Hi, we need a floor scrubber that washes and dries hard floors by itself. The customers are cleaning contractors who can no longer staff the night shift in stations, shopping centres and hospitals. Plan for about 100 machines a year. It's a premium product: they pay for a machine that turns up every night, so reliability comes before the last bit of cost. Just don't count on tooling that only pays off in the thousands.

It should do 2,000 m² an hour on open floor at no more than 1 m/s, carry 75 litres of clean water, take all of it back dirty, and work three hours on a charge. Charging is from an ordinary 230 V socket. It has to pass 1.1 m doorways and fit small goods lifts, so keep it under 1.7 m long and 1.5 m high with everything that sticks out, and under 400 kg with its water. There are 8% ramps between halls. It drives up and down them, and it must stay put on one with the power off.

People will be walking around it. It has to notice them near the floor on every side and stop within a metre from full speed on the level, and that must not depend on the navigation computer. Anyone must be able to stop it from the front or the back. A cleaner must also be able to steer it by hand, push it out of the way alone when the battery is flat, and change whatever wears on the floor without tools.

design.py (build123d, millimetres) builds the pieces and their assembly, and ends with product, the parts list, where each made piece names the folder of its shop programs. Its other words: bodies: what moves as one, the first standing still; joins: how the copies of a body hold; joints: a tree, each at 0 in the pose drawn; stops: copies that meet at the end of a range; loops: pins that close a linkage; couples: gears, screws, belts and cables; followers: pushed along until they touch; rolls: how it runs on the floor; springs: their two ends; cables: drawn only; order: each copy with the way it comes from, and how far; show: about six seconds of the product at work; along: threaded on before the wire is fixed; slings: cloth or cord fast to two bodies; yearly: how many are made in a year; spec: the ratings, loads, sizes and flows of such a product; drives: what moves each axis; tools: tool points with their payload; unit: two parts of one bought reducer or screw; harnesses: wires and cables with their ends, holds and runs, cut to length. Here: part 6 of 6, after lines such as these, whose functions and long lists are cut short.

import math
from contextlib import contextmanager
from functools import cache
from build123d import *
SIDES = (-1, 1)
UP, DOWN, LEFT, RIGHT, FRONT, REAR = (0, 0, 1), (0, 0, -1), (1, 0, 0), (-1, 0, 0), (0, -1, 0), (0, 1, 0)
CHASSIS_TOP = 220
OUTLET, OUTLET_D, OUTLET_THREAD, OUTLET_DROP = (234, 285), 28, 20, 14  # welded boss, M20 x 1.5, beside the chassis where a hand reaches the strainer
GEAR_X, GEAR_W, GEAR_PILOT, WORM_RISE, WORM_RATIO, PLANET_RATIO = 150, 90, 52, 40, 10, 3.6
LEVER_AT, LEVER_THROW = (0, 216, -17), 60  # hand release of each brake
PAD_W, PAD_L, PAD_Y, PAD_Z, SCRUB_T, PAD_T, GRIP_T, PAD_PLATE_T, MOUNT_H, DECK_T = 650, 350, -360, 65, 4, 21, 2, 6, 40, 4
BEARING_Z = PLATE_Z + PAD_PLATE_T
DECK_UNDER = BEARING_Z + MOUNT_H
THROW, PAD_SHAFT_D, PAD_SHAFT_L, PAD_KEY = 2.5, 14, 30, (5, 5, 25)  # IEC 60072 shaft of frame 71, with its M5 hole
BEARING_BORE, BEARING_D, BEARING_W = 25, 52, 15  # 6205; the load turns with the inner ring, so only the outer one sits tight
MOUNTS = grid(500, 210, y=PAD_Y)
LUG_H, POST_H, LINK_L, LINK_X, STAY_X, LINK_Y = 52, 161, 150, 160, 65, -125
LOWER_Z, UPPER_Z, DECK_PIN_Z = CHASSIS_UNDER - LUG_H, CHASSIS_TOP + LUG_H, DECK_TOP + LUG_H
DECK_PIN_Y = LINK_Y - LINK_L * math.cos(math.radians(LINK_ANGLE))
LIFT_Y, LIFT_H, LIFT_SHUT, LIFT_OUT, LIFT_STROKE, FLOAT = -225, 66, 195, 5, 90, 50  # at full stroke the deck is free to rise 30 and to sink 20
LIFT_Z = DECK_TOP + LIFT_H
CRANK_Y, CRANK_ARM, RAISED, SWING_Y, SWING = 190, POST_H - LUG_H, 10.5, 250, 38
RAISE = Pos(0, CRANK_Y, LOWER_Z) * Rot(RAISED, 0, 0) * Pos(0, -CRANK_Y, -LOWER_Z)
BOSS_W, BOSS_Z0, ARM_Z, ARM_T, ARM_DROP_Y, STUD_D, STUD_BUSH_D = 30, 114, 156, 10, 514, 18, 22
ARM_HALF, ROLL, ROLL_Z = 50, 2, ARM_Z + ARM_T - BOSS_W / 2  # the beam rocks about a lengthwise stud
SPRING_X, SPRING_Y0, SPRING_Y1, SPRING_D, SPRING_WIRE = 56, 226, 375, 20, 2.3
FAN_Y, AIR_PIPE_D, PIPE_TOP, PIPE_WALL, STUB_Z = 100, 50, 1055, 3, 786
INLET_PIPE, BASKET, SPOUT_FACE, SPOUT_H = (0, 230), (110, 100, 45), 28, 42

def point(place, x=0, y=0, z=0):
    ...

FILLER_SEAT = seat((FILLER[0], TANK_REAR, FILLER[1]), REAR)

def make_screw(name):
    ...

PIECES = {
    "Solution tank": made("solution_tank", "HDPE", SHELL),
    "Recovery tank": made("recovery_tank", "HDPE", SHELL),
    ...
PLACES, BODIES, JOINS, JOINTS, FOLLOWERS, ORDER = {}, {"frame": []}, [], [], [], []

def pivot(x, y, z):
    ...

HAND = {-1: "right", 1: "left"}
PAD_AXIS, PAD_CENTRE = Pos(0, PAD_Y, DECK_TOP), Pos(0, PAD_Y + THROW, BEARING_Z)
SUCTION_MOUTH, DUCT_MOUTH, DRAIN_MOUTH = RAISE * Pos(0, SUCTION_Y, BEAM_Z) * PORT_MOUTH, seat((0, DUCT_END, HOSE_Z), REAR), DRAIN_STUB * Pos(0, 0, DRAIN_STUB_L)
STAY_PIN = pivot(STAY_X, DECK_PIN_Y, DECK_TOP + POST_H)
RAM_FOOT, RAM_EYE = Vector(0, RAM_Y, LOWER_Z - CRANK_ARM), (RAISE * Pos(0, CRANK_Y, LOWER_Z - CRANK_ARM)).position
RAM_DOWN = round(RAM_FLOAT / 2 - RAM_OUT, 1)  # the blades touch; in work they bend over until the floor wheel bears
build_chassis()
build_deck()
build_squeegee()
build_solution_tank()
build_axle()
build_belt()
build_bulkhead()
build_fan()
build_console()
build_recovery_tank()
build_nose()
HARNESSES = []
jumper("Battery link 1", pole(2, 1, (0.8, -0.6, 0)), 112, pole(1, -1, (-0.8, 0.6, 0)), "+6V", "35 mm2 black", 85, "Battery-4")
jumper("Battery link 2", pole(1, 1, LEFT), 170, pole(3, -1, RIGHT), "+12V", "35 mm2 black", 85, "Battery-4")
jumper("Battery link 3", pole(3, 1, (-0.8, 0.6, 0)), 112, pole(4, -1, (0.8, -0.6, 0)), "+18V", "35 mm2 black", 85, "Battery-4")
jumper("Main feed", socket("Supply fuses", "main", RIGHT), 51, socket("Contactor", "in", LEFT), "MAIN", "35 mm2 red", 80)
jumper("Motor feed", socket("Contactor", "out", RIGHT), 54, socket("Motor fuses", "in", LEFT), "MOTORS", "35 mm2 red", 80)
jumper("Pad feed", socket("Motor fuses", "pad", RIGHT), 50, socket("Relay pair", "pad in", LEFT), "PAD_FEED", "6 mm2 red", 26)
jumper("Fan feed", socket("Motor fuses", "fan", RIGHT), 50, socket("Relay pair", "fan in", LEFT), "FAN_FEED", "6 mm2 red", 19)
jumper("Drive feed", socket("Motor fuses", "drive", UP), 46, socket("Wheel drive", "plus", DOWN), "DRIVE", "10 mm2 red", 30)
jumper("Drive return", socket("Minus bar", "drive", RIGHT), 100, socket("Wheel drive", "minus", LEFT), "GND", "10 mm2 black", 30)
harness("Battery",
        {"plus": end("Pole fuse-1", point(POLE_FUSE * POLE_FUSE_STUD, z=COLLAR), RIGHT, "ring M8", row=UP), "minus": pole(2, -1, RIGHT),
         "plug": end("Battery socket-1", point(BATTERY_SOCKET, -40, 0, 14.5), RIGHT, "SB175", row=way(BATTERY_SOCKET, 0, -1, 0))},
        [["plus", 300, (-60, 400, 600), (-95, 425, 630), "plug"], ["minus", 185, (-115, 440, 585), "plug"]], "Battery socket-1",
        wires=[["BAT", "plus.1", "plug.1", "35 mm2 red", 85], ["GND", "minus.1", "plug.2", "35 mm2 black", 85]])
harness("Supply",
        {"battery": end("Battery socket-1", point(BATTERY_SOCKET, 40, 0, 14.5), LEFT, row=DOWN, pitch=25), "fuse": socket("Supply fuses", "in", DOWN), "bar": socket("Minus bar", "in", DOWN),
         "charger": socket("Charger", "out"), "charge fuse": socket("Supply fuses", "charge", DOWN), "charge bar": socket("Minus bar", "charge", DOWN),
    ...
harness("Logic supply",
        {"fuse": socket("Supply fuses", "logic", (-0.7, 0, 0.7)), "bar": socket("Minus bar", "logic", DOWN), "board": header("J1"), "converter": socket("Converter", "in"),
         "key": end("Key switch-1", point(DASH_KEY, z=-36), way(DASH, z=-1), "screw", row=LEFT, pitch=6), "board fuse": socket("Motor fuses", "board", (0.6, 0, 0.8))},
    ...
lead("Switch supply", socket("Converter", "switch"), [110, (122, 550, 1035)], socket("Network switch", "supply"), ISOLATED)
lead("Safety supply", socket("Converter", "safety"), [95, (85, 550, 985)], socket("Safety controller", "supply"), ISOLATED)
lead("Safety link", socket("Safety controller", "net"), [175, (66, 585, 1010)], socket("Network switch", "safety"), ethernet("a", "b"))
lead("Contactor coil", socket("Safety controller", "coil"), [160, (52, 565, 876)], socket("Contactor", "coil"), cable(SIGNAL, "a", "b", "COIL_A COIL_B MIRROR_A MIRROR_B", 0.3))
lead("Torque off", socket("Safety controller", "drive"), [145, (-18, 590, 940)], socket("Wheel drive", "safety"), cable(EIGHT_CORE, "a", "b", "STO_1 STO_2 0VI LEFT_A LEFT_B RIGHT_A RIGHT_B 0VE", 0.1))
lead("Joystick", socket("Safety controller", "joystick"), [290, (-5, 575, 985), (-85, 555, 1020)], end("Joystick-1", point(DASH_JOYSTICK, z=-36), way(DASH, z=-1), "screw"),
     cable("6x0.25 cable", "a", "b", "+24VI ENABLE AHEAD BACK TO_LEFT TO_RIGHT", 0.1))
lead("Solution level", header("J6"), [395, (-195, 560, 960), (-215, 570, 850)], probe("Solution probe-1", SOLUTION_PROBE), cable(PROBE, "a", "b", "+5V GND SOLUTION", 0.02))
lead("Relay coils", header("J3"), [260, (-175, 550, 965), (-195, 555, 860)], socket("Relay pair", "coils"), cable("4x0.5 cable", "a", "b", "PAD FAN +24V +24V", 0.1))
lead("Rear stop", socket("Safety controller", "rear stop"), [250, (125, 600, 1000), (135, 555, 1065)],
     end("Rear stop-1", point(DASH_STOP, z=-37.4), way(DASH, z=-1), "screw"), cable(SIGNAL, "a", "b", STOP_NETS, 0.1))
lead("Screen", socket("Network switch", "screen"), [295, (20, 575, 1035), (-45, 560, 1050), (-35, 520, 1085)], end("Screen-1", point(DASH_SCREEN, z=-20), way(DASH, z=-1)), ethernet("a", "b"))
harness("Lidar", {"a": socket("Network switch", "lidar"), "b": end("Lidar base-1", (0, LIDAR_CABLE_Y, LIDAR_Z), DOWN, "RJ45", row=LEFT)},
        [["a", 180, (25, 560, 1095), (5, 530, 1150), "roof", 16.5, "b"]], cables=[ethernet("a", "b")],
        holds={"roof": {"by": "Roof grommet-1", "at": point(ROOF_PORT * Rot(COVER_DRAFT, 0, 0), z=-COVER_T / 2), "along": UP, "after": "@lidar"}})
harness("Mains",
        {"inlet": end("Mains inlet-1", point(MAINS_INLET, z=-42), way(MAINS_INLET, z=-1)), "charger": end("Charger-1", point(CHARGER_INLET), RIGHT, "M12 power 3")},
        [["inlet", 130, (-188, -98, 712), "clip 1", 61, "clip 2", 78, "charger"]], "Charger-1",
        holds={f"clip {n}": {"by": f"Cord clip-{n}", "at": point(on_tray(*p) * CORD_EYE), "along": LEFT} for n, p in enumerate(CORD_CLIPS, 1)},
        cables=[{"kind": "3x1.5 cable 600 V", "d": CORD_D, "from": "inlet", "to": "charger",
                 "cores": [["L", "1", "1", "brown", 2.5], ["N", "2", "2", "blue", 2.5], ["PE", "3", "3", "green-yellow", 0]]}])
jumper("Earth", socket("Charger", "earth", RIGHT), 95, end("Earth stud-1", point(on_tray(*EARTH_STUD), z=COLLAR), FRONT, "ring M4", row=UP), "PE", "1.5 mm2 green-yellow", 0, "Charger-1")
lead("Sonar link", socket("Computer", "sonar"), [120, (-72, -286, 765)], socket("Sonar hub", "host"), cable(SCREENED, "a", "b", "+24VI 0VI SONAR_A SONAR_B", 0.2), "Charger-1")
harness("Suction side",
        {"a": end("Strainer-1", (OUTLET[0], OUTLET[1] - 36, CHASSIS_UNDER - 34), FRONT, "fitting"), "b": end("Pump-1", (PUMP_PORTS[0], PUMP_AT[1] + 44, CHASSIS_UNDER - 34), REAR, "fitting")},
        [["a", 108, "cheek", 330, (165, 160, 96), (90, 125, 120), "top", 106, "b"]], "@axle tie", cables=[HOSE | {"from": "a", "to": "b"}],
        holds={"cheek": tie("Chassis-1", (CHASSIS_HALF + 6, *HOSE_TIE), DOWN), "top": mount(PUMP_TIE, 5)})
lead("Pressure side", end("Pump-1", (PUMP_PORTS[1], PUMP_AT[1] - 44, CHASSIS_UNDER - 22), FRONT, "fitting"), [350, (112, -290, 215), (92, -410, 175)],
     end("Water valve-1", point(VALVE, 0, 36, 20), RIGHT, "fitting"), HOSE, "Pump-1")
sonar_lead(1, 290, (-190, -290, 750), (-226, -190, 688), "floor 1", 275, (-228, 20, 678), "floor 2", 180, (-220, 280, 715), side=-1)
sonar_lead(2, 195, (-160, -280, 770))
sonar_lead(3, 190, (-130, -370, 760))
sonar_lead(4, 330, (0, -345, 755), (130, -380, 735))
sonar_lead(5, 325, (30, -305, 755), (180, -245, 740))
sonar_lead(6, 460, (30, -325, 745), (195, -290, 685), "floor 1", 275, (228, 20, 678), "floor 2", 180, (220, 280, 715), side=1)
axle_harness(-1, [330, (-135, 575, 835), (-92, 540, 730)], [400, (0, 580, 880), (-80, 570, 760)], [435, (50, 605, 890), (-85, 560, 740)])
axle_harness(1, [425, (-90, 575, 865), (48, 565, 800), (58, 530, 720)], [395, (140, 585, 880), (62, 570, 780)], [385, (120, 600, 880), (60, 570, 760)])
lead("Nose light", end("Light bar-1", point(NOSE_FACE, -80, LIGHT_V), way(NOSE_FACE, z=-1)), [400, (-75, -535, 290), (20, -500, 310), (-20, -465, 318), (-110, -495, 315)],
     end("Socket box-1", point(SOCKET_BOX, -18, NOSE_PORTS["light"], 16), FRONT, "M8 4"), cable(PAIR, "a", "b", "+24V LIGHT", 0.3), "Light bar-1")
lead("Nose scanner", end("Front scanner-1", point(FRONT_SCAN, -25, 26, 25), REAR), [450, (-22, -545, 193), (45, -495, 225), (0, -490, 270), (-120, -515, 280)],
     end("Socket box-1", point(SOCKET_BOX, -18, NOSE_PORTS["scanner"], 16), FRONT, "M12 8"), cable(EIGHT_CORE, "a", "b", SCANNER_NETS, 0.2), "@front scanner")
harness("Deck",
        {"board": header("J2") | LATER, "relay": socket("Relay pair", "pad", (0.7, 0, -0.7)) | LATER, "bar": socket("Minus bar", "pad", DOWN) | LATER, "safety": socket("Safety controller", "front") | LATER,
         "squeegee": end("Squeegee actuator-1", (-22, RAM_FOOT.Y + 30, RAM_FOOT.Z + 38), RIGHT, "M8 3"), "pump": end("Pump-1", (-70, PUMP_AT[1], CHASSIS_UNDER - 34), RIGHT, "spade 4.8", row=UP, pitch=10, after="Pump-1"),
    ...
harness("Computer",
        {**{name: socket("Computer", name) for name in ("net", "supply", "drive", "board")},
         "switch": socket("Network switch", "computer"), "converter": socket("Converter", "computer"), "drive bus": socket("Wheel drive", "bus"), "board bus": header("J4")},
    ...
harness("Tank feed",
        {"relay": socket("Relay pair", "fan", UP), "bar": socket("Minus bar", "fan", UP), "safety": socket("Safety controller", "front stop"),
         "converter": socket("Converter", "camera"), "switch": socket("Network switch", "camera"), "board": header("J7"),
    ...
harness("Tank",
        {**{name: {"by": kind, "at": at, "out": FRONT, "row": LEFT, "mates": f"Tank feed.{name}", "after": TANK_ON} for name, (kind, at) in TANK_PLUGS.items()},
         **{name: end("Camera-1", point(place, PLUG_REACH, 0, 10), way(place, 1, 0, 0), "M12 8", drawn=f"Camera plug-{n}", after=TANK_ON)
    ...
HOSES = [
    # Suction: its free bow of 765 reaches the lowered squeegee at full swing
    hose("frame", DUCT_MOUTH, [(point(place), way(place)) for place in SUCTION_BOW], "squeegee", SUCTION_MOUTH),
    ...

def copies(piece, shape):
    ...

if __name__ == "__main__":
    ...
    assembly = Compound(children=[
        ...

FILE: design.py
        *copies("Screw M4x6", make_screw("ISO7380 M4x6")),  # Screw M4x6
        *copies("Screw M4x8", make_screw("ISO7380 M4x8")),  # Screw M4x8
        *copies("Screw M4x10", make_screw("ISO7380 M4x10")),  # Screw M4x10
        *copies("Screw M4x12", make_screw("ISO7380 M4x12")),  # Screw M4x12
        *copies("Screw M4x14", make_screw("ISO7380 M4x14")),  # Screw M4x14
        *copies("Screw M4x20", make_screw("ISO7380 M4x20")),  # Screw M4x20
        *copies("Screw M4x25", make_screw("ISO7380 M4x25")),  # Screw M4x25
        *copies("Screw M4x30", make_screw("ISO7380 M4x30")),  # Screw M4x30
        *copies("Screw M5x8", make_screw("ISO7380 M5x8")),  # Screw M5x8
        *copies("Screw M5x10", make_screw("ISO7380 M5x10")),  # Screw M5x10
        *copies("Screw M5x16", make_screw("ISO7380 M5x16")),  # Screw M5x16
        *copies("Screw M6x12", make_screw("ISO7380 M6x12")),  # Screw M6x12
        *copies("Screw M6x16", make_screw("ISO7380 M6x16")),  # Screw M6x16
        *copies("Screw M6x20", make_screw("ISO7380 M6x20")),  # Screw M6x20
        *copies("Screw M8x12", make_screw("ISO7380 M8x12")),  # Screw M8x12
        *copies("Screw M8x16", make_screw("ISO7380 M8x16")),  # Screw M8x16
        *copies("Screw M8x20", make_screw("ISO7380 M8x20")),  # Screw M8x20
    ])

product = {
    "name": "Autonomous floor scrubber",
    "yearly": 100,
    "pieces": PIECES,
    "bodies": BODIES,
    "joins": JOINS,
    "joints": JOINTS,
    "loops": [
        *[{"between": bodies, "at": point(place), "axis": LEFT} for bodies, place in (
            (["left link", "deck"], pivot(LINK_X, DECK_PIN_Y, DECK_PIN_Z)), (["upper link", "deck"], STAY_PIN),
            (["deck rod", "deck"], pivot(0, LIFT_Y, LIFT_Z)), (["squeegee rod", "crank"], pivot(*RAM_EYE)))],
        {"between": ["eccentric", "pad"], "at": point(PAD_CENTRE, z=BEARING_W / 2), "axis": UP},
    ],
    "couples": [{"follows": f"{HAND[s]} {fast}", "drive": f"{HAND[s]} {slow}", "ratio": ratio, "between": [f"{piece}-{n}" for piece in pieces], "unit": True}
                for n, s in enumerate(SIDES, 1)
                for fast, slow, ratio, pieces in (("worm", "wheel", WORM_RATIO, ("Worm", "Output shaft")), ("rotor", "worm", PLANET_RATIO, ("Wheel motor rotor", "Worm")))],
    "followers": FOLLOWERS,
    "slings": [["Stay-1", "frame", "recovery tank"]],
    "stops": [{"joint": "float", "at": at, "between": ["Float ball-1", "Float cage-1"]} for at in (0, 50.7)] + [{"joint": "tank tilt", "at": 0, "between": ["Recovery tank-1", "Rim tape-1"]}]
    + [{"joint": "squeegee swing", "at": s * SWING, "between": ["Squeegee arm-1", "Castor bridge-1"]} for s in SIDES]
    + [{"joint": "squeegee roll", "at": s * ROLL, "between": ["Squeegee hanger-1", "Squeegee arm-1"]} for s in SIDES]
    + [{"joint": f"{HAND[s]} brake lever", "at": at, "between": [f"Brake lever-{n}", f"Brake-{n}"]} for n, s in enumerate(SIDES, 1) for at in (0, LEVER_THROW)],
    "springs": [{"copy": f"Centring spring-{n}", "from": ["crank", point(RAISE, s * SPRING_X, SPRING_Y0, ARM_Z + ARM_T / 2)],
                 "to": ["squeegee arm", point(RAISE, s * SPRING_X, SPRING_Y1, ARM_Z + ARM_T / 2)]} for n, s in enumerate(SIDES, 1)]
    + [{"copy": f"Rubber mount-{n}", "from": ["deck", [x, y, DECK_UNDER]], "to": ["pad", [x, y + THROW, BEARING_Z]]} for n, (x, y) in enumerate(MOUNTS[1:], 2)],
    "rolls": {"along": FRONT, "wheels": [[f"{HAND[s]} {joint}", f"{piece}-{n}"] for n, s in enumerate(SIDES, 1) for joint, piece in (("wheel", "Tyre"), ("castor wheel", "Castor wheel"))]},
    "drives": [
        *[{"joint": f"{HAND[s]} wheel", "by": [f"Wheel motor stator-{n}", f"Wheel motor rotor-{n}"], "rated": 21.6, "peak": 48, "speed": 500, "brake": True} for n, s in enumerate(SIDES, 1)],
        {"joint": "deck lift", "by": ["Deck actuator-1", "Deck actuator rod-1"], "rated": 750, "peak": 750, "speed": 15, "brake": True},
        {"joint": "squeegee lift", "by": ["Squeegee actuator-1", "Squeegee actuator rod-1"], "rated": 1500, "peak": 1500, "speed": 6, "brake": True},
        {"joint": "pad orbit", "by": ["Pad motor stator-1", "Pad motor rotor-1"], "rated": 2.1, "peak": 5, "speed": 13200},
        {"joint": "fan", "by": ["Fan case-1", "Fan rotor-1"], "rated": 0.2, "peak": 0.5, "speed": 96000},
        {"joint": "vent fan", "by": ["Battery fan frame-1", "Battery fan rotor-1"], "rated": 0.008, "peak": 0.016, "speed": 13800},
    ],
    "tools": [{"on": "Solution tank-1", "at": [0, 0, 450], "payload_kg": 75}],  # the water
    "cables": HOSES,
    "harnesses": HARNESSES,
    "order": ORDER,
    "show": [
        {"move": {"deck lift": PAD_Z, "squeegee lift": RAM_DOWN, "fan": 720}, "seconds": 1.2},
        {"move": {"roll": 600, "pad orbit": 3600, "fan": 3600}, "seconds": 2, "steady": True},
        {"move": {"roll": 900, "pad orbit": 5400, "fan": 5400, "squeegee swing": 20}, "seconds": 1, "steady": True},
        {"move": {"roll": 1200, "pad orbit": 7200, "fan": 7200, "squeegee swing": 0}, "seconds": 1, "steady": True},
        {"move": {"deck lift": 0, "squeegee lift": 0}, "seconds": 1.2},
    ],
    "spec": {
        "grams": 277000,
        "size": [1420, 930, 1335], "volts": 24, "watts": 1700, "run_hours": 3,
        "flows": [
            {"of": "water", "in": point(FILLER_SEAT), "out": (*OUTLET, CHASSIS_TOP - 30), "bore": 10},
            {"of": "water", "in": (*INLET_PIPE, STUB_Z + 5), "out": point(DRAIN_MOUTH, z=-5), "bore": 25},
        ],
    },
}
